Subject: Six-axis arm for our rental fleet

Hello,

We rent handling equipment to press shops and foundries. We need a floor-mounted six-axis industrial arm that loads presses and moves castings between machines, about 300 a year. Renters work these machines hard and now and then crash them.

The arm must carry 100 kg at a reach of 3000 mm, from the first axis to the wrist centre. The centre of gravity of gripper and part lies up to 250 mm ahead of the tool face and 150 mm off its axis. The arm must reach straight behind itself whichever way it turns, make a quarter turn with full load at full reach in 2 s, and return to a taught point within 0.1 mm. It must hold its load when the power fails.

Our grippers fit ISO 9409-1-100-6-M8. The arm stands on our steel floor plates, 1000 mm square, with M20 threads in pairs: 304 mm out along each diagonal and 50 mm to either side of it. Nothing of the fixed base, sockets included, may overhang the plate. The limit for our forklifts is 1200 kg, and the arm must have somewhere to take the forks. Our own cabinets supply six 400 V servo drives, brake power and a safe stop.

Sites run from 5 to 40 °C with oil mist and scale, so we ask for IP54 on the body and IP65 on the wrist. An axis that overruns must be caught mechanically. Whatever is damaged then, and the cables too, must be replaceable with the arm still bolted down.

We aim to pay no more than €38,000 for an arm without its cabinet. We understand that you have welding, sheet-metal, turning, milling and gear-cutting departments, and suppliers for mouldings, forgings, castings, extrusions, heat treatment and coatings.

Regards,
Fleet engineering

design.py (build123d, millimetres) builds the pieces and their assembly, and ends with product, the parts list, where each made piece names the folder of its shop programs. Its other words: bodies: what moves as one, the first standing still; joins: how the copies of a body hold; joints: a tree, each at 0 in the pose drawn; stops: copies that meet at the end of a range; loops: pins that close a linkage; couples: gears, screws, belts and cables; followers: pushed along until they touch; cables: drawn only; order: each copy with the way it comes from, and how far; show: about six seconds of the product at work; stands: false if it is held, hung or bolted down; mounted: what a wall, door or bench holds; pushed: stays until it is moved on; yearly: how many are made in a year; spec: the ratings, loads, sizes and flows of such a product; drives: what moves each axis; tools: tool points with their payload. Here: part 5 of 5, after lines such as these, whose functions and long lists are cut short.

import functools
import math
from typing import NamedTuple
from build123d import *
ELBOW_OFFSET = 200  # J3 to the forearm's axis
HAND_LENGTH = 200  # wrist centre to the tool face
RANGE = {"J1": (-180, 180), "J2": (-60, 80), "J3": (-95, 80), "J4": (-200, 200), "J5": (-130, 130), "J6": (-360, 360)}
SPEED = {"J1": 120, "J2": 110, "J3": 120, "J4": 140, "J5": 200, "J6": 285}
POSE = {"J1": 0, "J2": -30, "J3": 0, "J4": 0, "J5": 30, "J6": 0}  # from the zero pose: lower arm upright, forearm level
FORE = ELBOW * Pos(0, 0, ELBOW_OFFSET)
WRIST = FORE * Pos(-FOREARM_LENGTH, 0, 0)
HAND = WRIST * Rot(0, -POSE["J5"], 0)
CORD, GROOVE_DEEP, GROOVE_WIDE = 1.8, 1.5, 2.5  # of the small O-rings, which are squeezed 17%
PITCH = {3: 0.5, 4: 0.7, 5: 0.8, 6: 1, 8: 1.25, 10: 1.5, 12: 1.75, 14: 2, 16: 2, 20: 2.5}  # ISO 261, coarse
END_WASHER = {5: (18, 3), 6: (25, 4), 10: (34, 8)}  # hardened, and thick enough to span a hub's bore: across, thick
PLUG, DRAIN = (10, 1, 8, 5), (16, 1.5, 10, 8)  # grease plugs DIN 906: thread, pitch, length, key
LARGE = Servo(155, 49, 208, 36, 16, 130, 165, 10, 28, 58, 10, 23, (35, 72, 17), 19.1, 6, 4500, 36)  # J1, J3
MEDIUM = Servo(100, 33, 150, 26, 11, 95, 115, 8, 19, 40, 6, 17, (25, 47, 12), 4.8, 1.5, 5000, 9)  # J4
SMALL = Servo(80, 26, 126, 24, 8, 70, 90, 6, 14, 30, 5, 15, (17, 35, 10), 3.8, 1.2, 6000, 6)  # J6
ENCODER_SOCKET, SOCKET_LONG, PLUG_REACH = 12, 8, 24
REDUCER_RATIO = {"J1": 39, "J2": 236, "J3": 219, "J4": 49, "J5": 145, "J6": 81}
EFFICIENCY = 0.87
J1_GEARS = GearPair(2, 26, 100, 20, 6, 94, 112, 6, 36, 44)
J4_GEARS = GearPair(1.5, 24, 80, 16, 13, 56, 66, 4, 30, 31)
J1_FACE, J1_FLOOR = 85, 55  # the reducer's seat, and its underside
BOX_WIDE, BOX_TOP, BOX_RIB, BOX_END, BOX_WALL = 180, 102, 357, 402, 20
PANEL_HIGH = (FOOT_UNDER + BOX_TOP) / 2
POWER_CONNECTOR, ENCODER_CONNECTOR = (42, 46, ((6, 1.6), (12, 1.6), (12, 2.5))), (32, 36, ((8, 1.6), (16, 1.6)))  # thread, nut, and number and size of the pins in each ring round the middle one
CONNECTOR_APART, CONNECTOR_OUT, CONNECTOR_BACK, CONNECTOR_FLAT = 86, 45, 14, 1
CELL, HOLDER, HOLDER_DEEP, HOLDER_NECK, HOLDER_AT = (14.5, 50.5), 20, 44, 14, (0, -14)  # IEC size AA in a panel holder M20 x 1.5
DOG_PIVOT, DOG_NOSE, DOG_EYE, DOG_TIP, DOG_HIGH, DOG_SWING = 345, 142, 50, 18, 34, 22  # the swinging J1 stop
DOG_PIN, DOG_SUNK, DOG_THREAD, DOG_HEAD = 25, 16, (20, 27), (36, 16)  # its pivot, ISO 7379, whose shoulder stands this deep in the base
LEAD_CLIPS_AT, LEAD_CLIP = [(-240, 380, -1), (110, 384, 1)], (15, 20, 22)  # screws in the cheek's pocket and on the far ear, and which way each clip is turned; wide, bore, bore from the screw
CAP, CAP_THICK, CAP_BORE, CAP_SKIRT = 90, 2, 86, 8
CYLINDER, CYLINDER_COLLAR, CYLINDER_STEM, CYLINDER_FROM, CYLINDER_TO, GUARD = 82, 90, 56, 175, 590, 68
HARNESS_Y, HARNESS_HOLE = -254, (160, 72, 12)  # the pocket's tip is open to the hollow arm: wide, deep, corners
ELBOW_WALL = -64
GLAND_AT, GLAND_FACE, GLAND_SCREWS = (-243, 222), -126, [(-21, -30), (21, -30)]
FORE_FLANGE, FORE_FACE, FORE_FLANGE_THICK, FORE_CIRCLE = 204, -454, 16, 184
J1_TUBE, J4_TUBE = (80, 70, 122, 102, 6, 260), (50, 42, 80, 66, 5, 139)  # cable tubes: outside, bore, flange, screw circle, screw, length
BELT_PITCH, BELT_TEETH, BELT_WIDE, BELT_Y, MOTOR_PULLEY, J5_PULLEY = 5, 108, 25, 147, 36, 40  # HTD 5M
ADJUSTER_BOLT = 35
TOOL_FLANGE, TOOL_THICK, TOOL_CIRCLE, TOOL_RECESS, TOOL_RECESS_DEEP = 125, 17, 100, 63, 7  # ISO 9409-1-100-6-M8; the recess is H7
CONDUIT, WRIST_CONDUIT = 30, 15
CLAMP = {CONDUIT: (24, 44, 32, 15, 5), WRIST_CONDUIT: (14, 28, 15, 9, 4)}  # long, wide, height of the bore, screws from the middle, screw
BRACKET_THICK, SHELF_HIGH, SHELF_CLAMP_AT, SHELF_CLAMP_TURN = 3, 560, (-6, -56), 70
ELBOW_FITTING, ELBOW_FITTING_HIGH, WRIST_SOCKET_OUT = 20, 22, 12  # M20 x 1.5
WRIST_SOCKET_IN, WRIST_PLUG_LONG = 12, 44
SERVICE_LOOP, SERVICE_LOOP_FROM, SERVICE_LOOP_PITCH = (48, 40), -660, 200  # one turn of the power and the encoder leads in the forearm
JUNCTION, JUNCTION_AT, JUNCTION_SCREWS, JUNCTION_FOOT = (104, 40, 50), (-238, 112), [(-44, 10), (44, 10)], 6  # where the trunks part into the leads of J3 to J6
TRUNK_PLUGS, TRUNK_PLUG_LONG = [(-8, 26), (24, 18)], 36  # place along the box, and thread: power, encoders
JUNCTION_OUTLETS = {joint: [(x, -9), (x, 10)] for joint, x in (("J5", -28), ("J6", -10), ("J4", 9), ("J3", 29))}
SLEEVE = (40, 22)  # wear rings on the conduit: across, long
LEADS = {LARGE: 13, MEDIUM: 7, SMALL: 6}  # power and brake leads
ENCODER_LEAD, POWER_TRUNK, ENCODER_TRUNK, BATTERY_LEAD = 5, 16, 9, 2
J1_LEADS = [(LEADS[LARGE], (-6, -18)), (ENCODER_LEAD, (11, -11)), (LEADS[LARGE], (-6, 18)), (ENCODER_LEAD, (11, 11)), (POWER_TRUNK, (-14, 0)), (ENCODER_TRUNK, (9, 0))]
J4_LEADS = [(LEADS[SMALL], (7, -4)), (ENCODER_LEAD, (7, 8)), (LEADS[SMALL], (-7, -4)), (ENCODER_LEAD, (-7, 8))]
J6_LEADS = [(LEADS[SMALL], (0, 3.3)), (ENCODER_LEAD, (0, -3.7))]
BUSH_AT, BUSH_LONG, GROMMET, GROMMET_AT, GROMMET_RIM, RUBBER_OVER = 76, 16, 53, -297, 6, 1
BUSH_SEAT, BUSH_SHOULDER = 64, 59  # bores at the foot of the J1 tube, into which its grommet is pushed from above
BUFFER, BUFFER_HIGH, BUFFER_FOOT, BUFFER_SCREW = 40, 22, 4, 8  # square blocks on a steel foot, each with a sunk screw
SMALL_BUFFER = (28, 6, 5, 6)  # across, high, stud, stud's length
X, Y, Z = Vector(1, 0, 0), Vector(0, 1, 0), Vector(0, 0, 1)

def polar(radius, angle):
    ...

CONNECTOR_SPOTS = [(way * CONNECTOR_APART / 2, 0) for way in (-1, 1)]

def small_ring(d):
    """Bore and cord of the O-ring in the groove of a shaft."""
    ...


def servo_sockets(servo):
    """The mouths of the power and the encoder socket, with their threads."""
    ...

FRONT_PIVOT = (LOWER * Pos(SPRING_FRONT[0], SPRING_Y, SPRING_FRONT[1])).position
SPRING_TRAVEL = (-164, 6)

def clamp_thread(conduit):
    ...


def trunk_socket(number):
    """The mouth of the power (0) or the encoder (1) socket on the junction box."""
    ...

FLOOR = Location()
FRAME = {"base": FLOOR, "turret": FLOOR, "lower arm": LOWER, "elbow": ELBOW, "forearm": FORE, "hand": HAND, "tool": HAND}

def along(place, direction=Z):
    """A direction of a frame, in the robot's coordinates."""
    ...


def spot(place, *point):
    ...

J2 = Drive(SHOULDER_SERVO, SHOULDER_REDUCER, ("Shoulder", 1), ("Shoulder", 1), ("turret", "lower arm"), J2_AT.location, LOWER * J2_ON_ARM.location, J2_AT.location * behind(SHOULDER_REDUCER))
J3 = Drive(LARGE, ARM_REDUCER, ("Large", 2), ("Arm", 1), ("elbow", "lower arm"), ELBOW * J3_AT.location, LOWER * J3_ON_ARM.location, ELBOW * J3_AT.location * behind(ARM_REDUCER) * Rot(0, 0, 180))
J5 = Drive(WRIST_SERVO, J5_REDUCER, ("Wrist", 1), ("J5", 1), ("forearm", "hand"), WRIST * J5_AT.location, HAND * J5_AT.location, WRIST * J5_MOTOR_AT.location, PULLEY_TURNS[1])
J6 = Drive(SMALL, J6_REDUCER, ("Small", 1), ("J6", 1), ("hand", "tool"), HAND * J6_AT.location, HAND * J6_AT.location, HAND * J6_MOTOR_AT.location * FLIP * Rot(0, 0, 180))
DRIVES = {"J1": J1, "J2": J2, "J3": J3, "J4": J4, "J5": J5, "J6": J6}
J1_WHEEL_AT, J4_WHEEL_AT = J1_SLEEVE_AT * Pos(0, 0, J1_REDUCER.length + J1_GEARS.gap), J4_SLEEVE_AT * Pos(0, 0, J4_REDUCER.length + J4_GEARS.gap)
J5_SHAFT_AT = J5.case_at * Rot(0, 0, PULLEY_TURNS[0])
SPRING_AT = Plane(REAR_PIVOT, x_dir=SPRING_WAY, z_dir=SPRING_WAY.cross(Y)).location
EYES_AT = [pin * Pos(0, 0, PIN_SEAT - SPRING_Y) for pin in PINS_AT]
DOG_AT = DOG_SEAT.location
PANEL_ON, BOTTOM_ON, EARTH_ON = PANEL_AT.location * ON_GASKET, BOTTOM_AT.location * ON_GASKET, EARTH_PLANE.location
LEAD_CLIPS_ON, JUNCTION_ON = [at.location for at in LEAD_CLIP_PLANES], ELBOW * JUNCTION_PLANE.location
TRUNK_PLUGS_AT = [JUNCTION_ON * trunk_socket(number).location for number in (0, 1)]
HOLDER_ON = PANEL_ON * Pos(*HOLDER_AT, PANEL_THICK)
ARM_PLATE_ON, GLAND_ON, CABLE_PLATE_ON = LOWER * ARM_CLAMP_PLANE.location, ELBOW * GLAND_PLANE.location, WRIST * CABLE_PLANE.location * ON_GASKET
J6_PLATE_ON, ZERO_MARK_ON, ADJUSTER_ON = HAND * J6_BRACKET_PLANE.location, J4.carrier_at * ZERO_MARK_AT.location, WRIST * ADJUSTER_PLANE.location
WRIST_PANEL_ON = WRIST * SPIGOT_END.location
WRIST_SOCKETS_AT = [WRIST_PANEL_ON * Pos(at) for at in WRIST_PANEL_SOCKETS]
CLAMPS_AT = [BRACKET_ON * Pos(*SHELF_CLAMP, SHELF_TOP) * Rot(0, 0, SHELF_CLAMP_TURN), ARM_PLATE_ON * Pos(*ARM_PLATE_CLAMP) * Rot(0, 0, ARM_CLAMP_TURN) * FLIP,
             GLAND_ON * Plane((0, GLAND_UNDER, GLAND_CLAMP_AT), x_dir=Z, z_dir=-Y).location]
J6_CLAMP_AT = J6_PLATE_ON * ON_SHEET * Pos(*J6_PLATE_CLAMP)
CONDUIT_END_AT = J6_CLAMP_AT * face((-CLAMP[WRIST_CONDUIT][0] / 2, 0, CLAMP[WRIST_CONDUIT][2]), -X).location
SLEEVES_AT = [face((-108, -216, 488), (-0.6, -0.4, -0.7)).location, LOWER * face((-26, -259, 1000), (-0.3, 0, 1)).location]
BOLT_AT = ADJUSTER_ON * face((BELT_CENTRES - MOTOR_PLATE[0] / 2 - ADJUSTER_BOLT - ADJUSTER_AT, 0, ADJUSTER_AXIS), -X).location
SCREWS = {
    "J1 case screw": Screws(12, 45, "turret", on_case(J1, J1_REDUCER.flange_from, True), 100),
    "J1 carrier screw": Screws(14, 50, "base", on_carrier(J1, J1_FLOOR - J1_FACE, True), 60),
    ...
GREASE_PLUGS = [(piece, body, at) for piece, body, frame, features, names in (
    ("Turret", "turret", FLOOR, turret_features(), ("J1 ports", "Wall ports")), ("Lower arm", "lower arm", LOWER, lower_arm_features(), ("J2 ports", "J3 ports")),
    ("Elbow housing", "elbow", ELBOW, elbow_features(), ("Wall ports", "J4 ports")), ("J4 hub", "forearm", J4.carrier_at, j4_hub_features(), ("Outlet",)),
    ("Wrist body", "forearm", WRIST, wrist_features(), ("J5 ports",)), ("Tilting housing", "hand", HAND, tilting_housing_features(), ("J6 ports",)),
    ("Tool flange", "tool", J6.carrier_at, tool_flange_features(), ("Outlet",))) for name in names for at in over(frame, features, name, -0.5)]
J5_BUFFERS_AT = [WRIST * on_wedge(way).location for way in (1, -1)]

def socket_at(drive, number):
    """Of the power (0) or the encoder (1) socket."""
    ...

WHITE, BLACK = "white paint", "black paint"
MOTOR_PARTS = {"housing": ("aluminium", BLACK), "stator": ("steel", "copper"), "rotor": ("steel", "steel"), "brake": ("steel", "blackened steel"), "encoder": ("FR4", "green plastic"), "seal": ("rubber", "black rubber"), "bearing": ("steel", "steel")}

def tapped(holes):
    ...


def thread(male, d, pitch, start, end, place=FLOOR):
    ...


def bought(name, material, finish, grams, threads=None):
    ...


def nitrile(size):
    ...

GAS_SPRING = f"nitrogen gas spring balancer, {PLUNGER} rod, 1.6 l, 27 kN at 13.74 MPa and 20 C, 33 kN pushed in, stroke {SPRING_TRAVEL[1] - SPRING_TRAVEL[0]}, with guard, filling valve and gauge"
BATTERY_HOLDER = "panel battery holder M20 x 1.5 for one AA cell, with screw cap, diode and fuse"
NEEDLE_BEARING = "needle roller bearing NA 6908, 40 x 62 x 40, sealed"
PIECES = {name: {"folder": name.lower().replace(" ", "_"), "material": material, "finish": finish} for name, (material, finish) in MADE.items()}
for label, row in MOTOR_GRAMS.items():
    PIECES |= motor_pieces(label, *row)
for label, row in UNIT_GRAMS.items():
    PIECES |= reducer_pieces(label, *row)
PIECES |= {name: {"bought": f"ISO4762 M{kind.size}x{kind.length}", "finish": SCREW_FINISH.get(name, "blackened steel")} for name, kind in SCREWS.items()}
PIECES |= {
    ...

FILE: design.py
    **{name: bought("hardened shaft end washer {} x {} for M{}".format(*END_WASHER[size], size), "steel", "blackened steel", grams)
       for name, size, grams in (("J1 pinion washer", 10, 51), ("J4 pinion washer", 6, 14), ("Pulley washer", 5, 5.4))},
    "J1 tube seal": bought("rotary shaft seal 80 x 100 x 10, type A, nbr", "rubber", "black rubber", 62), "J4 tube seal": bought("rotary shaft seal 50 x 72 x 8, type A, nbr", "rubber", "black rubber", 37),
    "Motor pulley": bought(f"timing pulley HTD 5M, {MOTOR_PULLEY} teeth, {BELT_WIDE} mm belt, bore 14, keyway", "steel", "steel", 530),
    "J5 pulley": bought(f"timing pulley HTD 5M, {J5_PULLEY} teeth, {BELT_WIDE} mm belt, bore 14, keyway", "steel", "steel", 640),
    "Belt": bought(f"timing belt round-tooth 5 mm, {BELT_WIDE} wide, endless, {BELT_TEETH * BELT_PITCH} long, {BELT_TEETH} teeth", "rubber", "black rubber", 47) | {"flexible": True},
    "Adjuster bolt": {"bought": f"ISO4017 M5x{ADJUSTER_BOLT}"}, "Lock nut": {"bought": "ISO4032 M5"}, "Earth washer": {"bought": "ISO7089 M6"}, "Motor plate washer": {"bought": "ISO7089 M5"},
    "Earth spring washer": bought("lock washer DIN 127 B M6", "steel", "zinc steel", 1),
    "J1 tube O-ring": nitrile(small_ring(J1_TUBE[0])), "J4 tube O-ring": nitrile(small_ring(J4_TUBE[0])), "Cap O-ring": nitrile(small_ring(CAP_BORE)),
    "J1 grommet": bought(f"slit cable grommet for six leads, for a bore of {BUSH_SEAT}, nbr", "rubber", "black rubber", 52),
    "J4 grommet": bought(f"slit cable grommet for four leads, for a bore of {GROMMET}, nbr", "rubber", "black rubber", 31),
    "J1 tube mouth": bought(f"cable wear bush for a bore of {J1_TUBE[1]}, polyurethane", "rubber", "black rubber", 28),
    "Conduit end": bought(f"conduit end seal for {WRIST_CONDUIT} mm conduit and two leads, IP67, nbr", "rubber", "black rubber", 3),
    "Conduit sleeve": bought(f"two-part wear ring for {CONDUIT} mm conduit", "PA6", "black plastic", 12),
    "Junction box": bought("potted distribution box IP67 for four servo motors, 630 V 40 A, with keyed trunk sockets and moulded leads", "PA6", "black plastic", 340,
                           [t for n, (_, d) in enumerate(TRUNK_PLUGS) for t in thread(True, d, 1, 0, -SOCKET_LONG, trunk_socket(n).location)]),
    **{f"{name} trunk plug": bought(f"straight circular plug M{d}, {poles}, keyed, with cable clamp", "zinc", "black plastic", grams, thread(False, d, 1, 0, 1 - SOCKET_LONG))
       for (name, poles, grams), (_, d) in zip((("Power", "4 poles of 25 A for 4 mm2 and 20 of 5 A, 630 V", 90), ("Encoder", "24 poles, screened", 45)), TRUNK_PLUGS)},
    "Lead clip": bought(f"rubber-lined cable clamp DIN 3016-1, {LEAD_CLIP[1]} x {LEAD_CLIP[0]}, for M6", "steel", "zinc steel", 13),
    "Gas spring cylinder": bought(GAS_SPRING, "steel", BLACK, 9300), "Gas spring plunger": bought(GAS_SPRING, "steel", "blackened steel", 5900),
    "Needle bearing outer ring": bought(NEEDLE_BEARING, "steel", "steel", 290), "Needle bearing inner ring": bought(NEEDLE_BEARING, "steel", "steel", 170),
    "Stop pivot screw": bought("shoulder screw 25 x 50, M20, ISO 7379, 12.9", "steel", "blackened steel", 375, thread(True, DOG_THREAD[0], PITCH[DOG_THREAD[0]], -DOG_SUNK, -DOG_SUNK - DOG_THREAD[1])),
    "Buffer": bought(f"stop block {BUFFER} x {BUFFER} x {BUFFER_HIGH} on a steel foot, for M{BUFFER_SCREW}, polyurethane 95 Shore A", "rubber", "black rubber", 78),
    "Wrist buffer": bought(f"stop buffer {SMALL_BUFFER[0]} x {SMALL_BUFFER[1]} with stud M5, polyurethane", "rubber", "#c8c8c4 plastic", 9, thread(True, SMALL_BUFFER[2], PITCH[SMALL_BUFFER[2]], 0, -SMALL_BUFFER[3])),
    **{name: bought(f"taper screw plug DIN906 M{d}x{pitch}, steel, hexagon socket {key}", "steel", "zinc steel", grams, thread(True, d, pitch, 0, -long))
       for name, (d, pitch, long, key), grams in (("Grease plug", PLUG, 3.9), ("Drain plug", DRAIN, 13))},
    "Power connector": bought("circular panel connector M42, 12 poles of 25 A for 4 mm2, 45 A for seconds, and 19 of 10 A, for motor power, brakes and earth, 500 V, keyed, IP67", "zinc", "dark grey paint", 260, thread(True, POWER_CONNECTOR[0], 1.5, 0, CONNECTOR_OUT)),
    "Encoder connector": bought("circular panel connector M32, 25 poles, for the encoders, keyed, IP67", "zinc", "dark grey paint", 150, thread(True, ENCODER_CONNECTOR[0], 1.5, 0, CONNECTOR_OUT)),
    **{f"{name} O-ring": nitrile((d, CORD)) for name, d in (("Power connector", POWER_CONNECTOR[0]), ("Encoder connector", ENCODER_CONNECTOR[0]), ("Battery holder", HOLDER), ("Wrist socket", ELBOW_FITTING))},
    "Connector nut": bought("panel nut M42 x 1.5", "brass", "nickel", 23, thread(False, POWER_CONNECTOR[0], 1.5, 0, 6)),
    "Encoder connector nut": bought("panel nut M32 x 1.5", "brass", "nickel", 16, thread(False, ENCODER_CONNECTOR[0], 1.5, 0, 6)),
    "Battery holder": bought(BATTERY_HOLDER, "PA6", "black plastic", 14, thread(True, HOLDER, 1.5, 0, -14) + thread(True, HOLDER, 1.5, 3, HOLDER_NECK)),
    "Battery cap": bought(BATTERY_HOLDER, "PA6", "black plastic", 5, thread(False, HOLDER, 1.5, 4, HOLDER_NECK)),
    "Backup cell": bought("primary cell ER14505, size AA, 3.6 V 2.6 Ah", "steel", "steel", 18),
    "Conduit clamp": bought(f"conduit holder for {CONDUIT} mm conduit, with M5 inserts", "PA6", "black plastic", 42, tapped(clamp_thread(CONDUIT))),
    "Wrist conduit clamp": bought(f"conduit holder for {WRIST_CONDUIT} mm conduit, with M4 inserts", "PA6", "black plastic", 10, tapped(clamp_thread(WRIST_CONDUIT))),
    "Wrist socket": bought("circular panel socket M20 x 1.5 for motor, brake and encoder, 630 V 12 A, keyed, IP67", "zinc", "nickel", 30, thread(True, ELBOW_FITTING, 1.5, 0, BRACKET_THICK + WRIST_SOCKET_OUT)),
    "Elbow fitting": bought(f"angled circular plug M20 x 1.5 for motor, brake and encoder, 630 V 12 A, keyed, IP67, for {WRIST_CONDUIT} mm conduit", "PA6", "black plastic", 24, thread(False, ELBOW_FITTING, 1.5, 5.5, WRIST_SOCKET_OUT)),
    "Wrist plug": bought("straight circular plug M20 x 1.5 for motor, brake and encoder, 630 V 12 A, keyed, with cable clamp", "zinc", "black plastic", 45, thread(False, ELBOW_FITTING, 1.5, 5.5, WRIST_SOCKET_OUT)),
    "Fitting nut": bought("lock nut M20 x 1.5", "PA6", "black plastic", 2, thread(False, ELBOW_FITTING, 1.5, 0, 5))}


# ================================================================ bodies and joints
def copies(name, *numbers):
    """Copies by their numbers; all of them for a set of screws."""
    return [f"{name}-{n}" for n in numbers or (range(1, len(SCREWS[name].places) + 1) if name in SCREWS else (1,))]


def one_each(*names):
    return [name + "-1" for name in names]


def plugs_of(joint):
    return [POWER_PLUGS[joint], f"Encoder plug-{joint[1]}"]


def rings_of(drive):
    return copies("J5 reducer O-ring", 1, 2) if drive is J5 else drive.of_unit("O-ring")


POWER_PLUGS = dict(zip(DRIVES, copies("Large power plug", 1, 2, 3) + copies("Medium power plug") + copies("Small power plug", 1, 2)))
MOTOR_RINGS = {"J1": "Large motor O-ring-1", "J2": "Large motor O-ring-2", "J3": "Large motor O-ring-3", "J4": "Medium motor O-ring-1", "J6": "Small motor O-ring-1"}
DOWELS = {"J1": "Large dowel-1", "J2": "Large dowel-2", "J3": "Large dowel-3", "J4": "Medium dowel-1", "J5": "Small dowel-1", "J6": "Small dowel-2"}
BODIES = {
    "base": one_each("Base", "J1 cable tube", "J1 tube O-ring", "J1 grommet", "J1 tube mouth", "Stop pivot screw", "Drain plug", "Bottom cover", "Bottom gasket"),
    "turret": one_each("Turret", "J1 tube seal", "Harness bracket", "Conduit clamp", "Conduit sleeve", "Spring pin", "Spring spacer", "Pin cap", "Cap O-ring", "Needle bearing inner ring", "Pinion bearing outer ring")
              + copies("Buffer", 1, 2) + copies("Lead clip", 1, 2),
    "lower arm": one_each("Lower arm", "Arm clamp plate") + ["Conduit clamp-2", "Conduit sleeve-2", "Spring pin-2", "Spring spacer-2", "Pin cap-2", "Cap O-ring-2", "Needle bearing inner ring-2"],
    "elbow": one_each("Elbow housing", "J4 tube seal", "J4 grommet", "Gland bracket", "Junction box", "Power trunk plug", "Encoder trunk plug") + ["Conduit clamp-3"] + copies("Buffer", 3, 4),
    "forearm": one_each("Forearm", "J4 hub", "J4 cable tube", "J4 tube O-ring", "Zero mark", "Wrist body", "Belt cover", "Belt", "Motor plate", "Belt adjuster", "Adjuster bolt", "Lock nut", "Wrist cable plate", "Elbow fitting", "Fitting nut")
               + one_each("Cable plate gasket", "Wrist panel") + copies("Wrist socket", 1, 2, 3) + copies("Wrist socket O-ring", 1, 2, 3) + copies("Fitting nut", 3, 4) + copies("Wrist plug", 1, 2)
               + copies("Medium dowel", 2, 3) + copies("Small dowel", 3) + copies("Wrist buffer", 1, 2) + copies("Motor plate washer", 1, 2, 3, 4),
    "hand": one_each("Tilting housing", "J6 clamp plate", "Wrist conduit clamp", "Conduit end"),
    "tool": one_each("Tool flange"),
    "J1 rotor": one_each("J1 pinion", "J1 pinion washer", "Pinion bearing inner ring"), "J1 centre gear": one_each("J1 centre gear", "J1 reducer input"),
    "J2 rotor": J2.of_unit("input"), "J3 rotor": J3.of_unit("input"),
    "J4 rotor": one_each("J4 pinion", "J4 pinion washer"), "J4 centre gear": one_each("J4 centre gear", "J4 reducer input"),
    "J5 rotor": one_each("Motor pulley", "Pulley washer"), "J5 pulley": one_each("J5 pulley", "J5 reducer input") + ["Pulley washer-2"],
    "J6 rotor": J6.of_unit("input"),
    "stop dog": one_each("Stop dog"),
    "spring cylinder": one_each("Gas spring cylinder", "Needle bearing outer ring"), "spring plunger": ["Gas spring plunger-1", "Needle bearing outer ring-2"]}
for label, axis in DRIVES.items():
    BODIES[axis.links[0]] += axis.of_motor("housing", "stator", "brake", "encoder", "seal", "bearing") + axis.of_unit("case", "bearing", "seal") + rings_of(axis) + plugs_of(label) + ([MOTOR_RINGS[label]] if label in MOTOR_RINGS else [])
    BODIES[axis.links[1]] += axis.of_unit("carrier", "face O-ring") + [DOWELS[label]]
    BODIES[label + " rotor"] += axis.of_motor("rotor")
for label, kind in SCREWS.items():
    BODIES[kind.body] += copies(label)
for number, (_, label, _) in enumerate(GREASE_PLUGS, 1):
    BODIES[label] += copies("Grease plug", number)

CHAIN = ["base", "turret", "lower arm", "elbow", "forearm", "hand", "tool"]
AXES = {"J1": Z, "J2": -Z, "J3": -Z, "J4": -Z, "J5": -Z, "J6": -Z}  # in the frames of their reducers
RATIO = REDUCER_RATIO | {"J1": REDUCER_RATIO["J1"] * J1_GEARS.wheel / J1_GEARS.pinion, "J4": REDUCER_RATIO["J4"] * J4_GEARS.wheel / J4_GEARS.pinion, "J5": REDUCER_RATIO["J5"] * J5_PULLEY / MOTOR_PULLEY}


def hinge(name, on, moves, place, direction=Z, **more):
    return {"name": name, "type": "hinge", "on": on, "moves": moves, "at": spot(place), "axis": along(place, direction), **more}


def reduced(joint, follows):
    drive = DRIVES[joint]
    return {"follows": follows, "drive": joint, "ratio": REDUCER_RATIO[joint], "between": drive.of_unit("input", "carrier"), "unit": True}


def geared(joint, gears):
    return {"follows": f"{joint} rotor", "drive": f"{joint} centre gear", "ratio": -gears.wheel / gears.pinion, "between": one_each(f"{joint} pinion", f"{joint} centre gear")}


def rating(joint):
    """What the motor gives through its gearing, or what the reducer bears, whichever is less."""
    drive = DRIVES[joint]
    given = math.floor(drive.servo.torque * RATIO[joint] * EFFICIENCY)
    return {"joint": joint, "by": drive.of_motor("stator", "rotor"), "rated": min(given, drive.reducer.torque), "peak": min(3 * given, drive.reducer.start_stop), "speed": SPEED[joint], "brake": True}


# ================================================================ order of assembly
def put(names, place, direction, travel):
    return {"put": [names] if isinstance(names, str) else names, "from": along(place, direction), "travel": travel}


def first(names):
    return {"put": [names] if isinstance(names, str) else names}


def stretched_on(names):
    return first(names) | {"in_place": "opened"}


def sealed(name, number=1):
    """A panel socket with its O-ring."""
    return group(f"{name} {number}", first(f"{name}-{number}"), stretched_on(f"{name} O-ring-{number}"))


def driven(name):
    kind = SCREWS[name]
    return put(copies(name), kind.places[0], Z, kind.length + kind.room + 5)


def buffered(joint, *numbers):
    """A joint's two buffers, each with its screw."""
    kind = SCREWS[f"{joint} buffer screw"]
    return [step for n, at, screw in zip(numbers, kind.places, copies(f"{joint} buffer screw")) for step in (put(f"Buffer-{n}", at, Z, 10), put(screw, at, Z, kind.length + kind.room + 5))]


def driven_beside(name, frame):
    """Screws that are brought in from the side, along a tube."""
    kind = SCREWS[name]
    return [{"put": [copy], "path": [along(at, Z * (kind.length + kind.room + 2)), along(frame, Vector(0, *list((frame.inverse() * at).position)[1:]).normalized() * 90)]} for copy, at in zip(copies(name), kind.places)]


def group(name, *steps):
    return {"group": name, "steps": list(steps)}


def plugged(piece):
    """The grease plugs of a piece, those that face one way together."""
    ways = {}
    for n, (on, _, at) in enumerate(GREASE_PLUGS, 1):
        if on == piece:
            ways.setdefault(tuple(along(at)), []).append(f"Grease plug-{n}")
    return [{"put": names, "from": list(way), "travel": 20} for way, names in ways.items()]


def connected(joint):
    return put(plugs_of(joint), DRIVES[joint].motor_at, X, 12)


def motor(drive):
    return first(drive.of_motor(*MOTOR_PARTS))


def reducer(drive, *more):
    """The reducer with its O-rings."""
    return [first(drive.of_unit("case", "carrier", "bearing", "seal", *more)), stretched_on(rings_of(drive)), put(drive.of_unit("face O-ring"), drive.carrier_at, -Z, 10)]


def coaxial_motor(joint):
    drive = DRIVES[joint]
    return group(f"{joint} motor", motor(drive), stretched_on(MOTOR_RINGS[joint]), put(drive.of_unit("input"), drive.motor_at, Z, 70), driven(f"{joint} gear screw"))


def geared_motor(joint, pinion):
    drive = DRIVES[joint]
    return group(f"{joint} motor", motor(drive), stretched_on(MOTOR_RINGS[joint]), put(pinion, drive.motor_at, Z, 70), put(f"{joint} pinion washer-1", drive.motor_at, Z, 80), driven(f"{joint} pinion screw"))


def geared_reducer(joint):
    drive = DRIVES[joint]
    return group(f"{joint} reducer", *reducer(drive, "input"), put(f"{joint} centre gear-1", drive.case_at, Z, 30), driven(f"{joint} gear screw"))


def pinned(piece, place, *dowels):
    """A piece with its dowels, pressed in on the bench with their lands square to the pilot's radius; each dowel with the side that it comes from."""
    return group(piece, first(piece + "-1"), *[put(dowel, place, direction, 20) for dowel, direction in dowels])


def clamped(name, plate, clamp, place, screw):
    return group(name, first(plate), put(clamp, place, Z, 20), driven(screw))


ORDER = [
    geared_reducer("J1"), *[group(f"{joint} tube", first(f"{joint} cable tube-1"), stretched_on(f"{joint} tube O-ring-1")) for joint in ("J1", "J4")],
    group("turret", first("Turret-1"), put("J1 tube seal-1", FLOOR, -Z, 200), put("@J1 reducer", FLOOR, -Z, 200), driven("J1 case screw"),
          *buffered("J2", 1, 2), put("Lead clip-1", FLOOR, Y, 60), put("Lead clip-2", FLOOR, Z, 200), driven("Clip screw"), put("Spring spacer-1", FLOOR, -Y, 150), *plugged("Turret")),
    sealed("Power connector"), sealed("Encoder connector"), sealed("Battery holder"), *[sealed("Wrist socket", n) for n in (1, 2, 3)],
    group("panel", first("Connector panel-1"), put("@Power connector 1", FLOOR, -X, 50), put("@Encoder connector 1", FLOOR, -X, 50), put(one_each("Connector nut", "Encoder connector nut"), FLOOR, X, 50),
          put("@Battery holder 1", FLOOR, X, 60), put("Fitting nut-2", FLOOR, -X, 60)),
    # The base harness goes in with its panel: through the duct and up the tube, while the base is still open below. The grommet is laid round it above the tube,
    # and pushed down with a rod. A new harness is drawn in on the end of the old one, with the robot on its anchors.
    group("pedestal", first("Base-1"), put("Drain plug-1", FLOOR, Y, 20), put(DOWELS["J1"], FLOOR, Z, 100), put("@turret", FLOOR, Z, 150), driven("J1 carrier screw"), put("@J1 tube", FLOOR, -Z, 300), driven("J1 tube screw"),
          put("Stop dog-1", DOG_AT, X, 210), put("Stop pivot screw-1", DOG_AT, Z, 100), put("Panel gasket-1", FLOOR, X, 20), put("@panel", FLOOR, X, 50), driven("Panel screw"),
          put("J1 grommet-1", FLOOR, Z, 260), put("J1 tube mouth-1", FLOOR, Z, 30), put("Bottom gasket-1", FLOOR, -Z, 20), put("Bottom cover-1", FLOOR, -Z, 20), driven("Bottom screw")),
    first("@pedestal"),
    group("J1 pinion", first("J1 pinion-1"), put(one_each("Pinion bearing inner ring", "Pinion bearing outer ring"), FLOOR, Z, 110)),
    geared_motor("J1", "@J1 pinion"), put("@J1 motor", FLOOR, Z, 250), driven("J1 motor screw"), connected("J1"),

    group("J2 reducer", *reducer(J2)), group("J3 reducer", *reducer(J3)),
    group("lower arm", first("Lower arm-1"), put([DOWELS["J2"], DOWELS["J3"]], FLOOR, Y, 80), put("@J2 reducer", FLOOR, Y, 80), driven("J2 carrier screw"), put("@J3 reducer", FLOOR, Y, 220), driven("J3 carrier screw"),
          put("Spring spacer-2", FLOOR, -Y, 170), *plugged("Lower arm")),
    put("@lower arm", FLOOR, -Y, 400), driven("J2 case screw"),
    coaxial_motor("J2"), put("@J2 motor", FLOOR, Y, 150), driven("J2 motor screw"), connected("J2"),

    group("gas spring", first(["Gas spring cylinder-1", "Gas spring plunger-1"]), *[put([f"Needle bearing {ring_} ring-{n}" for ring_ in ("outer", "inner")], FLOOR, -Y, 50) for n in (1, 2)]),
    {"put": ["@gas spring"], "turn": {"at": list(FRONT_PIVOT), "axis": [0, -1, 0], "angle": 10}, "from": along(SPRING_AT * Rot(0, -10, 0), -X), "travel": 1100},
    put(copies("Spring pin", 1, 2), FLOOR, -Y, 190), driven("Rear pin screw"), driven("Front pin screw"),
    *[step for n in (1, 2) for step in (group(f"cap {n}", first(f"Pin cap-{n}"), stretched_on(f"Cap O-ring-{n}")), put(f"@cap {n}", FLOOR, -Y, 20))],

    # The junction box brings the leads of J5 and J6, whose plugs go through the J4 tube one by one before the grommet is laid round them; the forearm goes over them.
    geared_reducer("J4"), geared_motor("J4", "J4 pinion-1"), pinned("J4 hub", FORE, (DOWELS["J4"], X), ("Medium dowel-2", -X)),
    group("elbow", first("Elbow housing-1"), put("J4 tube seal-1", FORE, -X, 100), put("@J4 reducer", FORE, -X, 100), driven("J4 case screw"), put("@J4 hub", FORE, -X, 30), driven("J4 carrier screw"),
          put("@J4 tube", FORE, -X, 210), driven("J4 tube screw"), *plugged("Elbow housing"), *plugged("J4 hub"),
          put("Junction box-1", FLOOR, Y, 150), driven("Box screw"), put("J4 grommet-1", FORE, X, 25), put("@J4 motor", FORE, X, 90), driven("J4 motor screw"), connected("J4"),
          *buffered("J3", 3, 4), put("Zero mark-1", ZERO_MARK_ON, Z, 20), driven("Zero mark screw")),
    put("@elbow", FLOOR, Y, 200), driven("J3 case screw"),
    coaxial_motor("J3"), put("@J3 motor", FLOOR, Y, 200), driven("J3 motor screw"), connected("J3"),
    pinned("Forearm", FORE, ("Medium dowel-3", -X)), put("@Forearm", FORE, -X, 50), *driven_beside("Forearm screw", FORE),

    group("J5 reducer", *reducer(J5, "input")), group("J6 reducer", *reducer(J6)), coaxial_motor("J6"),
    pinned("Tilting housing", FLOOR, (DOWELS["J5"], Y)), pinned("Tool flange", HAND, (DOWELS["J6"], X)),
    group("J5 motor", motor(J5), put("Motor plate-1", J5.motor_at, Z, 40), driven("J5 motor screw"), put("Motor pulley-1", J5.motor_at, Z, 40), put("Pulley washer-1", J5.motor_at, Z, 10), driven("Motor pulley screw")),
    clamped("J6 clamp", "J6 clamp plate-1", "Wrist conduit clamp-1", J6_CLAMP_AT, "J6 clamp screw"),
    # The wrist has short leads of its own. Those of J5 are plugged through the open neck, and those of J6 are led out of the cable window, before the wrist panel is screwed on.
    group("wrist panel", first("Wrist panel-1"), *[put(f"@Wrist socket {n}", WRIST_PANEL_ON, -Z, 20) for n in (2, 3)], put(copies("Fitting nut", 3, 4), WRIST_PANEL_ON, Z, 20)),
    group("wrist", first("Wrist body-1"), *[put(f"Wrist buffer-{n + 1}", J5_BUFFERS_AT[n], Z, 15) for n in (0, 1)], put("Small dowel-3", FLOOR, -Y, 20), put("@J5 reducer", FLOOR, -Y, 220), driven("J5 case screw"), *plugged("Wrist body"),
          put("@Tilting housing", FLOOR, -Y, 160), driven("J5 carrier screw"),
          put("@J6 reducer", HAND, -X, 50), driven("J6 case screw"), put("@Tool flange", HAND, -X, 20), driven("J6 carrier screw"), *plugged("Tilting housing"), *plugged("Tool flange"),
          {"put": ["@J6 motor"], "path": [along(HAND, X * 58), along(HAND, Y * -150)]}, driven("J6 motor screw"), connected("J6"), put("@J6 clamp", FLOOR, -Y, 30), driven("J6 plate screw"), put("Conduit end-1", CONDUIT_END_AT, Z, 12),
          put("@J5 motor", FLOOR, Y, 170), put(copies("Motor plate washer", 1, 2, 3, 4), FLOOR, Y, 10), driven("Motor plate screw"), connected("J5"), put("@wrist panel", WRIST_PANEL_ON, Z, 20), driven("Wrist panel screw"),
          put("J5 pulley-1", FLOOR, Y, 40), put("Pulley washer-2", FLOOR, Y, 10), driven("J5 pulley screw"),
          group("adjuster", first("Adjuster bolt-1"), put("Lock nut-1", BOLT_AT, -Z, 40), put("Belt adjuster-1", BOLT_AT, -Z, 40)), put("@adjuster", FLOOR, Y, 50), driven("Adjuster screw"),
          {"put": ["Belt-1"], "in_place": "wound"}, put("Belt cover-1", FLOOR, Y, 60), driven("Cover screw"), put("Cable plate gasket-1", FLOOR, -Y, 10),
          group("cable plate", first("Wrist cable plate-1"), put("@Wrist socket 1", CABLE_PLATE_ON, -Z, 20), put("Fitting nut-1", CABLE_PLATE_ON, Z, 20)), put("@cable plate", FLOOR, -Y, 30), driven("Cable plate screw"),
          put("Elbow fitting-1", CABLE_PLATE_ON, Z, 20),
          # The wrist hangs before the forearm, whose service loop is drawn out for its two plugs.
          put(copies("Wrist plug", 1, 2), WRIST_PANEL_ON, Z, 20)),
    put("@wrist", FORE, -X, 70), *driven_beside("Wrist screw", FORE),

    clamped("shelf", "Harness bracket-1", "Conduit clamp-1", CLAMPS_AT[0], "Shelf clamp screw"), put("@shelf", FLOOR, Z, 60), driven("Bracket screw"),
    clamped("arm clamp", "Arm clamp plate-1", "Conduit clamp-2", CLAMPS_AT[1], "Arm clamp screw"), put("@arm clamp", FLOOR, -Y, 90), driven("Arm plate screw"),
    clamped("gland", "Gland bracket-1", "Conduit clamp-3", CLAMPS_AT[2], "Elbow clamp screw"), put("@gland", FLOOR, -Y, 40), driven("Gland screw"),
    put(one_each("Power trunk plug", "Encoder trunk plug"), TRUNK_PLUGS_AT[0], Z, 12), put(copies("Conduit sleeve", 1, 2), FLOOR, -Y, 100), put("Backup cell-1", FLOOR, X, 70), put("Battery cap-1", FLOOR, X, 20),
    put("Earth washer-1", FLOOR, Y, 10), put("Earth spring washer-1", FLOOR, Y, 10), driven("Earth screw")]


# ================================================================ harness
def via(body, point, direction=None, frame=None):
    frame = frame or FRAME[body]
    return [body, spot(frame, *point)] + ([along(frame, Vector(direction).normalized())] if direction else [])


def cable(d, *through):
    return {"d": d, "finish": "black rubber", "through": list(through)}


def into_plug(joint, number):
    """Where a lead ends in the tail of a motor's plug."""
    drive = DRIVES[joint]
    return via(drive.links[0], (0, 1.6 * servo_sockets(drive.servo)[number][1], PLUG_REACH - SOCKET_LONG - 2), -Y, socket_at(drive, number))


def in_clamp(body, place, conduit, x, way, across=(0, 0)):
    return via(body, (x * CLAMP[conduit][0] / 2, across[0], CLAMP[conduit][2] + across[1]), X * way, place)


def up_j1(lead, across, *on):
    """From the power (even) or the encoder (odd) connector through the base, the grommet and the J1 tube."""
    (d, (x, y)), kind = J1_LEADS[lead], lead % 2
    lane, low = CONNECTOR_SPOTS[kind][0], (21, 36)[kind]  # the encoder leads cross over the power leads
    return cable(d, via("base", (BOX_END - CONNECTOR_BACK + 2, lane + across[0], PANEL_HIGH + across[1]), -X), via("base", (290, 0.85 * lane + y, low + 18)), via("base", (170, 0.4 * lane + y, low + 8)),
                 via("base", (x + BUSH_AT - low, y, low), -X), via("base", (x, y, BUSH_AT), Z), via("base", (x, y, BUSH_AT + BUSH_LONG), Z), via("turret", (x, y, J1_FLOOR + J1_TUBE[5]), Z), *on)


def from_box(joint, number):
    return via("elbow", (*JUNCTION_OUTLETS[joint][number], JUNCTION[2] + 3), Z, JUNCTION_ON)


def down_forearm(lead, rise):
    """From the junction box through the grommet and the J4 tube, and round the service loop in the forearm, to a plug at the wrist's flange."""
    (d, (y, z)), (pair, kind) = J4_LEADS[lead], divmod(lead, 2)
    loop = [via("forearm", (SERVICE_LOOP_FROM - SERVICE_LOOP_PITCH * k / 4, *polar(SERVICE_LOOP[kind], 180 * pair + 90 * k))) for k in range(5)]
    return cable(d, from_box(("J5", "J6")[pair], kind), via("elbow", rise, Z), via("elbow", (GROMMET_AT, y, ELBOW_OFFSET + z), -X), via("elbow", (GROMMET_AT - BUSH_LONG, y, ELBOW_OFFSET + z), -X),
                 via("forearm", (FORE_FACE - 20, y, z), -X), *loop, via("forearm", (*J6_LEADS[kind][1], BRACKET_THICK + WRIST_PLUG_LONG), -Z, WRIST_SOCKETS_AT[pair]))


def in_wrist(lead, *on):
    """From a socket of the wrist panel."""
    pair, kind = divmod(lead, 2)
    return cable(J4_LEADS[lead][0], via("forearm", (*J6_LEADS[kind][1], -WRIST_SOCKET_IN), -Z, WRIST_SOCKETS_AT[pair]), *on)


def round_neck(x, radius):
    """A turn in the wrist's neck, which lets the panel be held aside while J5 is plugged."""
    return [via("forearm", (x - 3 * k, *polar(radius, -70 * (k + 1))), frame=WRIST) for k in range(4)]


def through_clip(number, across):
    return [via("turret", (end * LEAD_CLIP[0] / 2, LEAD_CLIP[2] + across, LEAD_CLIP[1] / 2 + 2.5), X, LEAD_CLIPS_ON[number]) for end in (-1, 1)]


def in_sleeve(body, number):
    return [via(body, (0, 0, end * SLEEVE[1] / 2), Z, SLEEVES_AT[number]) for end in (-1, 1)]


def out_of_conduit(number):
    return [via("hand", (*J6_LEADS[number][1], z), Z, CONDUIT_END_AT) for z in (-CLAMP[WRIST_CONDUIT][0] / 2, 6)]


CONDUIT_END = ELBOW_WALL - 20  # it reaches through the bracket into the wall, and keeps the trunks off their edges
CABLES = [
    # plus and minus of the battery holder, to the encoder connector
    *[cable(BATTERY_LEAD, via("base", (3, z, -HOLDER_DEEP - 4), -Z, HOLDER_ON), via("base", (17, z, -HOLDER_DEEP - 18), X, HOLDER_ON), via("base", (CONNECTOR_APART / 2 - 11, z / 2 - 2, -CONNECTOR_BACK), Z, PANEL_ON)) for z in (-3, 3)],
    # each lead has over half a metre to twist in between the J1 grommet and its clip or clamp on the turret
    up_j1(0, (-8, 6), via("turret", (-28, -40, 440), Z), via("turret", (14, -50, 483), X), via("turret", (57, -55, 440), -Z), via("turret", (57, -55, 408), -Z), *through_clip(1, -3),
          via("turret", (160, -50, 408), Z), into_plug("J1", 0)),
    up_j1(1, (-8, 6), via("turret", (-16, -36, 438), Z), via("turret", (14, -48, 471), X), via("turret", (45, -55, 440), -Z), via("turret", (45, -55, 408), -Z), *through_clip(1, 6.8),
          via("turret", (172, -48, 410), Z), via("turret", (178, -10, 500)), into_plug("J1", 1)),
    up_j1(2, (8, 6), via("turret", (-14, 60, 420)), via("turret", (-50, 150, 440)), via("turret", (-130, 178, 420)), *through_clip(0, 3), via("turret", (-350, 160, 402)), via("turret", (-460, 220, 402)), into_plug("J2", 0)),

    up_j1(3, (8, 6), via("turret", (-4, 66, 408)), via("turret", (-48, 154, 428)), via("turret", (-130, 178, 408)), *through_clip(0, -6.8), via("turret", (-350, 166, 378)), via("turret", (-466, 256, 358)), into_plug("J2", 1)),
    up_j1(4, (0, -7), via("turret", (12, 8, 538), Z), in_clamp("turret", CLAMPS_AT[0], CONDUIT, 1, -1, (4.5, 0))),
    up_j1(5, (0, -7), via("turret", (25, 3, 538), Z), in_clamp("turret", CLAMPS_AT[0], CONDUIT, 1, -1, (-8, 0))),
    cable(CONDUIT, *[in_clamp("turret", CLAMPS_AT[0], CONDUIT, end, -1) for end in (1, -1)], via("turret", (-40, -142, 560)), *in_sleeve("turret", 0), via("turret", (-204, -244, 404)), via("turret", (-320, -246, 350)),
          via("lower arm", (-440, -246, 328), frame=FLOOR), via("lower arm", (-526, -246, 396), frame=FLOOR), in_clamp("lower arm", CLAMPS_AT[1], CONDUIT, 0, 1),
          via("lower arm", (-18, -240, 270)), via("lower arm", (0, -246, 560)), via("lower arm", (0, HARNESS_Y, 830), Z), *in_sleeve("lower arm", 1),
          via("elbow", (-64, -268, 130)), via("elbow", (-164, -266, 216), (-1, 0, 0.3)), in_clamp("elbow", CLAMPS_AT[2], CONDUIT, 1, -1), via("elbow", (GLAND_AT[0], CONDUIT_END, GLAND_AT[1]), Y)),
    *[cable(d, via("elbow", (GLAND_AT[0] + x, CONDUIT_END, GLAND_AT[1]), Y), via("elbow", (0, 0, TRUNK_PLUG_LONG - SOCKET_LONG), -Z, at)) for d, x, at in zip((POWER_TRUNK, ENCODER_TRUNK), (-4.5, 8), TRUNK_PLUGS_AT)],
    cable(LEADS[LARGE], from_box("J3", 1), via("elbow", (-158, 54, 38)), into_plug("J3", 0)),
    cable(ENCODER_LEAD, from_box("J3", 0), via("elbow", (-146, 84, 80)), into_plug("J3", 1)),
    cable(LEADS[MEDIUM], from_box("J4", 0), via("elbow", (-240, 56, 140)), into_plug("J4", 0)),
    cable(ENCODER_LEAD, from_box("J4", 1), via("elbow", (-234, 78, 130)), into_plug("J4", 1)),
    *[down_forearm(lead, rise) for lead, rise in enumerate([(-268, 12, 160), (-264, 22, 156), (-256, 10, 156), (-248, 20, 150)])],
    in_wrist(0, *round_neck(277, 46), via("forearm", (256, 42, 2), frame=WRIST), into_plug("J5", 0)),
    in_wrist(1, *round_neck(285, 44), via("forearm", (260, 24, 20), frame=WRIST), into_plug("J5", 1)),
    in_wrist(2, via("forearm", (280, -18, 3), frame=WRIST), via("forearm", (248, -32, -15), frame=WRIST), via("forearm", (0, -3, -WRIST_SOCKET_IN), Z, CABLE_PLATE_ON)),
    in_wrist(3, via("forearm", (280, -22, -4), frame=WRIST), via("forearm", (246, -38, -7), frame=WRIST), via("forearm", (0, 4, -WRIST_SOCKET_IN), Z, CABLE_PLATE_ON)),
    # the conduit that takes the J6 leads past J5
    cable(WRIST_CONDUIT, via("forearm", (-14, 0, BRACKET_THICK + ELBOW_FITTING_HIGH), -X, CABLE_PLATE_ON), via("forearm", (110, -102, 18), frame=WRIST), via("hand", (36, -82, 26)), in_clamp("hand", J6_CLAMP_AT, WRIST_CONDUIT, 0, -1)),
    cable(LEADS[SMALL], *out_of_conduit(0), via("hand", (-94, -78, 0), -Z), via("hand", (-64, -70, -20), X), into_plug("J6", 0)),
    cable(ENCODER_LEAD, *out_of_conduit(1), via("hand", (-100, -82, 0), -Z), via("hand", (-64, -80, -28), X), into_plug("J6", 1))]

product = {
    "name": "Six-axis long-reach industrial arm, 100 kg, 3000 mm",
    "yearly": 300,
    "pieces": PIECES,
    "bodies": BODIES,
    # The belt cover and the wrist's flange are bedded in silicone, and the grease plugs in thread sealant, which isn't drawn
    "joins": [["J1 tube seal-1", "Turret-1", "press"], ["J4 tube seal-1", "Elbow housing-1", "press"], ["J1 grommet-1", "J1 cable tube-1", "press"], ["J4 grommet-1", "Elbow housing-1", "press"],
              ["J1 tube mouth-1", "J1 cable tube-1", "press"], ["Conduit end-1", "Wrist conduit clamp-1", "press"], ["Pinion bearing inner ring-1", "J1 pinion-1", "press"],
              ["Spring spacer-1", "Turret-1", "press"], ["Spring spacer-2", "Lower arm-1", "press"],
              ["Pin cap-1", "Turret-1", "press"], ["Pin cap-2", "Lower arm-1", "press"],
              ["Needle bearing outer ring-1", "Gas spring cylinder-1", "press"], ["Needle bearing outer ring-2", "Gas spring plunger-1", "press"],
              *[[dowel, piece + "-1", "press"] for dowel, piece in zip([*DOWELS.values(), *copies("Medium dowel", 2, 3), "Small dowel-3"], ("Base", "Lower arm", "Lower arm", "J4 hub", "Tilting housing", "Tool flange", "J4 hub", "Forearm", "Wrist body"))]],
    "joints": [
        *[hinge(joint, *CHAIN[n:n + 2], drive.case_at, AXES[joint], range=[end - POSE[joint] for end in RANGE[joint]]) for n, (joint, drive) in enumerate(DRIVES.items())],
        hinge("J1 centre gear", "turret", "J1 centre gear", J1_WHEEL_AT, -Z), hinge("J4 centre gear", "elbow", "J4 centre gear", J4_WHEEL_AT, -Z), hinge("J5 pulley", "forearm", "J5 pulley", J5_SHAFT_AT),
        *[hinge(f"{joint} rotor", drive.links[0], f"{joint} rotor", drive.motor_at) for joint, drive in DRIVES.items()],
        hinge("stop dog", "base", "stop dog", DOG_AT, range=[-DOG_SWING, DOG_SWING]),
        hinge("spring swing", "turret", "spring cylinder", EYES_AT[0], range=[-10, 15]),
        {"name": "spring stroke", "type": "slide", "on": "spring cylinder", "moves": "spring plunger", "at": spot(SPRING_AT, CYLINDER_TO, 0, 0), "axis": along(SPRING_AT, X), "range": list(SPRING_TRAVEL)}],
    "loops": [{"between": ["spring plunger", "lower arm"], "at": list(FRONT_PIVOT), "axis": [0, -1, 0]}],
    # The controller keeps each axis in its range and brakes it short of the ends. The hard stops catch an axis that runs past them; after a crash at speed their buffers and the dog are renewed.
    # The dog lands at J1 = 182 and yields at 11 kN m. The 5.5 kJ of the rated load at full reach and speed bend it 30 degrees, in 10 degrees of J1; it takes 6.6 kJ before the lug could pass.
    # J1, J2, J3 and J5 meet their stops just beyond their ranges, so only the dog's are listed
    "stops": [{"joint": "stop dog", "at": end, "between": ["Stop dog-1", "Base-1"]} for end in (-DOG_SWING, DOG_SWING)],
    "followers": [{"joint": "stop dog", "between": ["Stop dog-1", "Turret-1"], "pushed": True}],
    "couples": [reduced("J1", "J1 centre gear"), geared("J1", J1_GEARS), reduced("J2", "J2 rotor"), reduced("J3", "J3 rotor"), reduced("J4", "J4 centre gear"), geared("J4", J4_GEARS),
                reduced("J5", "J5 pulley"), {"follows": "J5 rotor", "drive": "J5 pulley", "between": ["Motor pulley-1", "J5 pulley-1"], "belt": "Belt-1"}, reduced("J6", "J6 rotor")],
    # In N m, with 100 kg at 520 mm from J5:   J1      J2      J3     J4     J5    J6
    #   most that is held                       0    4570    3030    524    524   196
    #   rated                                2492    4900    3639    640    600   245
    #   peak, as the driver limits it        6370   12250    9310   1600   1500   612
    #   brake, at the joint                  5400   10620    7880   1470   1210   486
    #   tilt on the main bearings, at rest  10700    5940     820   2130    540   370
    #   tilt in the hardest start           20200   10500    3620   4990   1290   890
    #   tilt that they allow                24500   11000    7050   5900   2000  1160
    # The controller takes 0.4 s or more to an axis's top speed. A driver at its limit puts 21300 on J1's bearings and 5830 on J4's; all bear twice their figure in an emergency stop.
    # J2 bears 7050 of weight at full reach, which its brake holds 1.5 times with the gas spring vented. The spring pushes 27 kN upright and 32 kN at J2 = 80, where it takes off 3900.
    # Each output's screws grip more than its peak at a friction of 0.15. The J5 belt pulls 373 N at that peak, of the 450 N that it may.
    "drives": [rating(joint) for joint in DRIVES],
    "tools": [{"on": "Tool flange-1", "at": spot(HAND, -HAND_LENGTH, 0, 0), "payload_kg": 100}],
    # Electrics. The cabinet, which is left out, holds the isolator and fuses, the six servo drivers, the brake outputs and the two-channel stop circuit, which takes the torque off and drops the brakes.
    # Motor power: 3 x 400 V from the drivers, on the power connector. J1, J3: 12 A rated, 36 A peak; J2: 15 A, 45 A peak; cores of 4 mm2. J4, J5: 3.8 A, 11 A peak; J6: 3 A, 9 A peak; cores of 0.5 mm2.
    # The cores are insulated for 90 C. Enclosed at 40 C, with all six circuits in one bundle, 4 mm2 bears 17 A and 0.5 mm2 5 A (IEC 60204-1).
    # Brakes: 24 V from the cabinet's brake outputs, 1 A each for J1 to J3 and 0.5 A each for J4 to J6, on two more cores of each motor's power lead; in the trunk they share their return.
    # Encoders: 5 V, 0.2 A each from their drivers, with a serial pair, on the encoder connector; the cell in the panel's holder feeds them 3.6 V on a further pair while the cabinet is off.
    # J1 and J2 have their own leads from the panel. J3 to J6 share a power trunk and an encoder trunk, which run in the conduit and plug into the junction box at the elbow.
    # The leads of J5 and J6 part at two plugs in the wrist's flange. Those of J6 go on to the socket in the wrist's side, and from its plug in a conduit of their own.
    # All leads are robot cable, made for a twist of 360 degrees a metre.
    # Earth: the cabinet's lead goes between the washers of the earth screw. Each motor has the fourth core of its lead, and the panel the shell of the power connector.
    "cables": CABLES,
    "order": ORDER,
    "show": [{"move": {"J1": 40, "J2": 70, "J3": -12, "J5": -86}, "seconds": 1.4}, {"move": {"J2": 84, "J3": -16, "J5": -82, "J6": 90}, "seconds": 0.6},
             {"move": {"J2": 40, "J3": -10, "J5": -50}, "seconds": 0.8}, {"move": {"J1": -70, "J2": 55, "J3": 20, "J4": 90, "J5": 30, "J6": -180}, "seconds": 1.6},
             {"move": {"J1": 0, "J2": 0, "J3": 0, "J4": 0, "J5": 0, "J6": 0}, "seconds": 1.6}],
    "stands": False,
    "mounted": ["Base-1"],
    "spec": {"grams": 1053600, "volts": 400, "ip": 54, "mates": [["Tool flange-1", f"PCD {TOOL_CIRCLE}"]],
             "loads": [{"on": "Tool flange-1", "newtons": 981, "way": [0, 0, -1], "at": spot(HAND, -HAND_LENGTH, 0, 0)}]}}
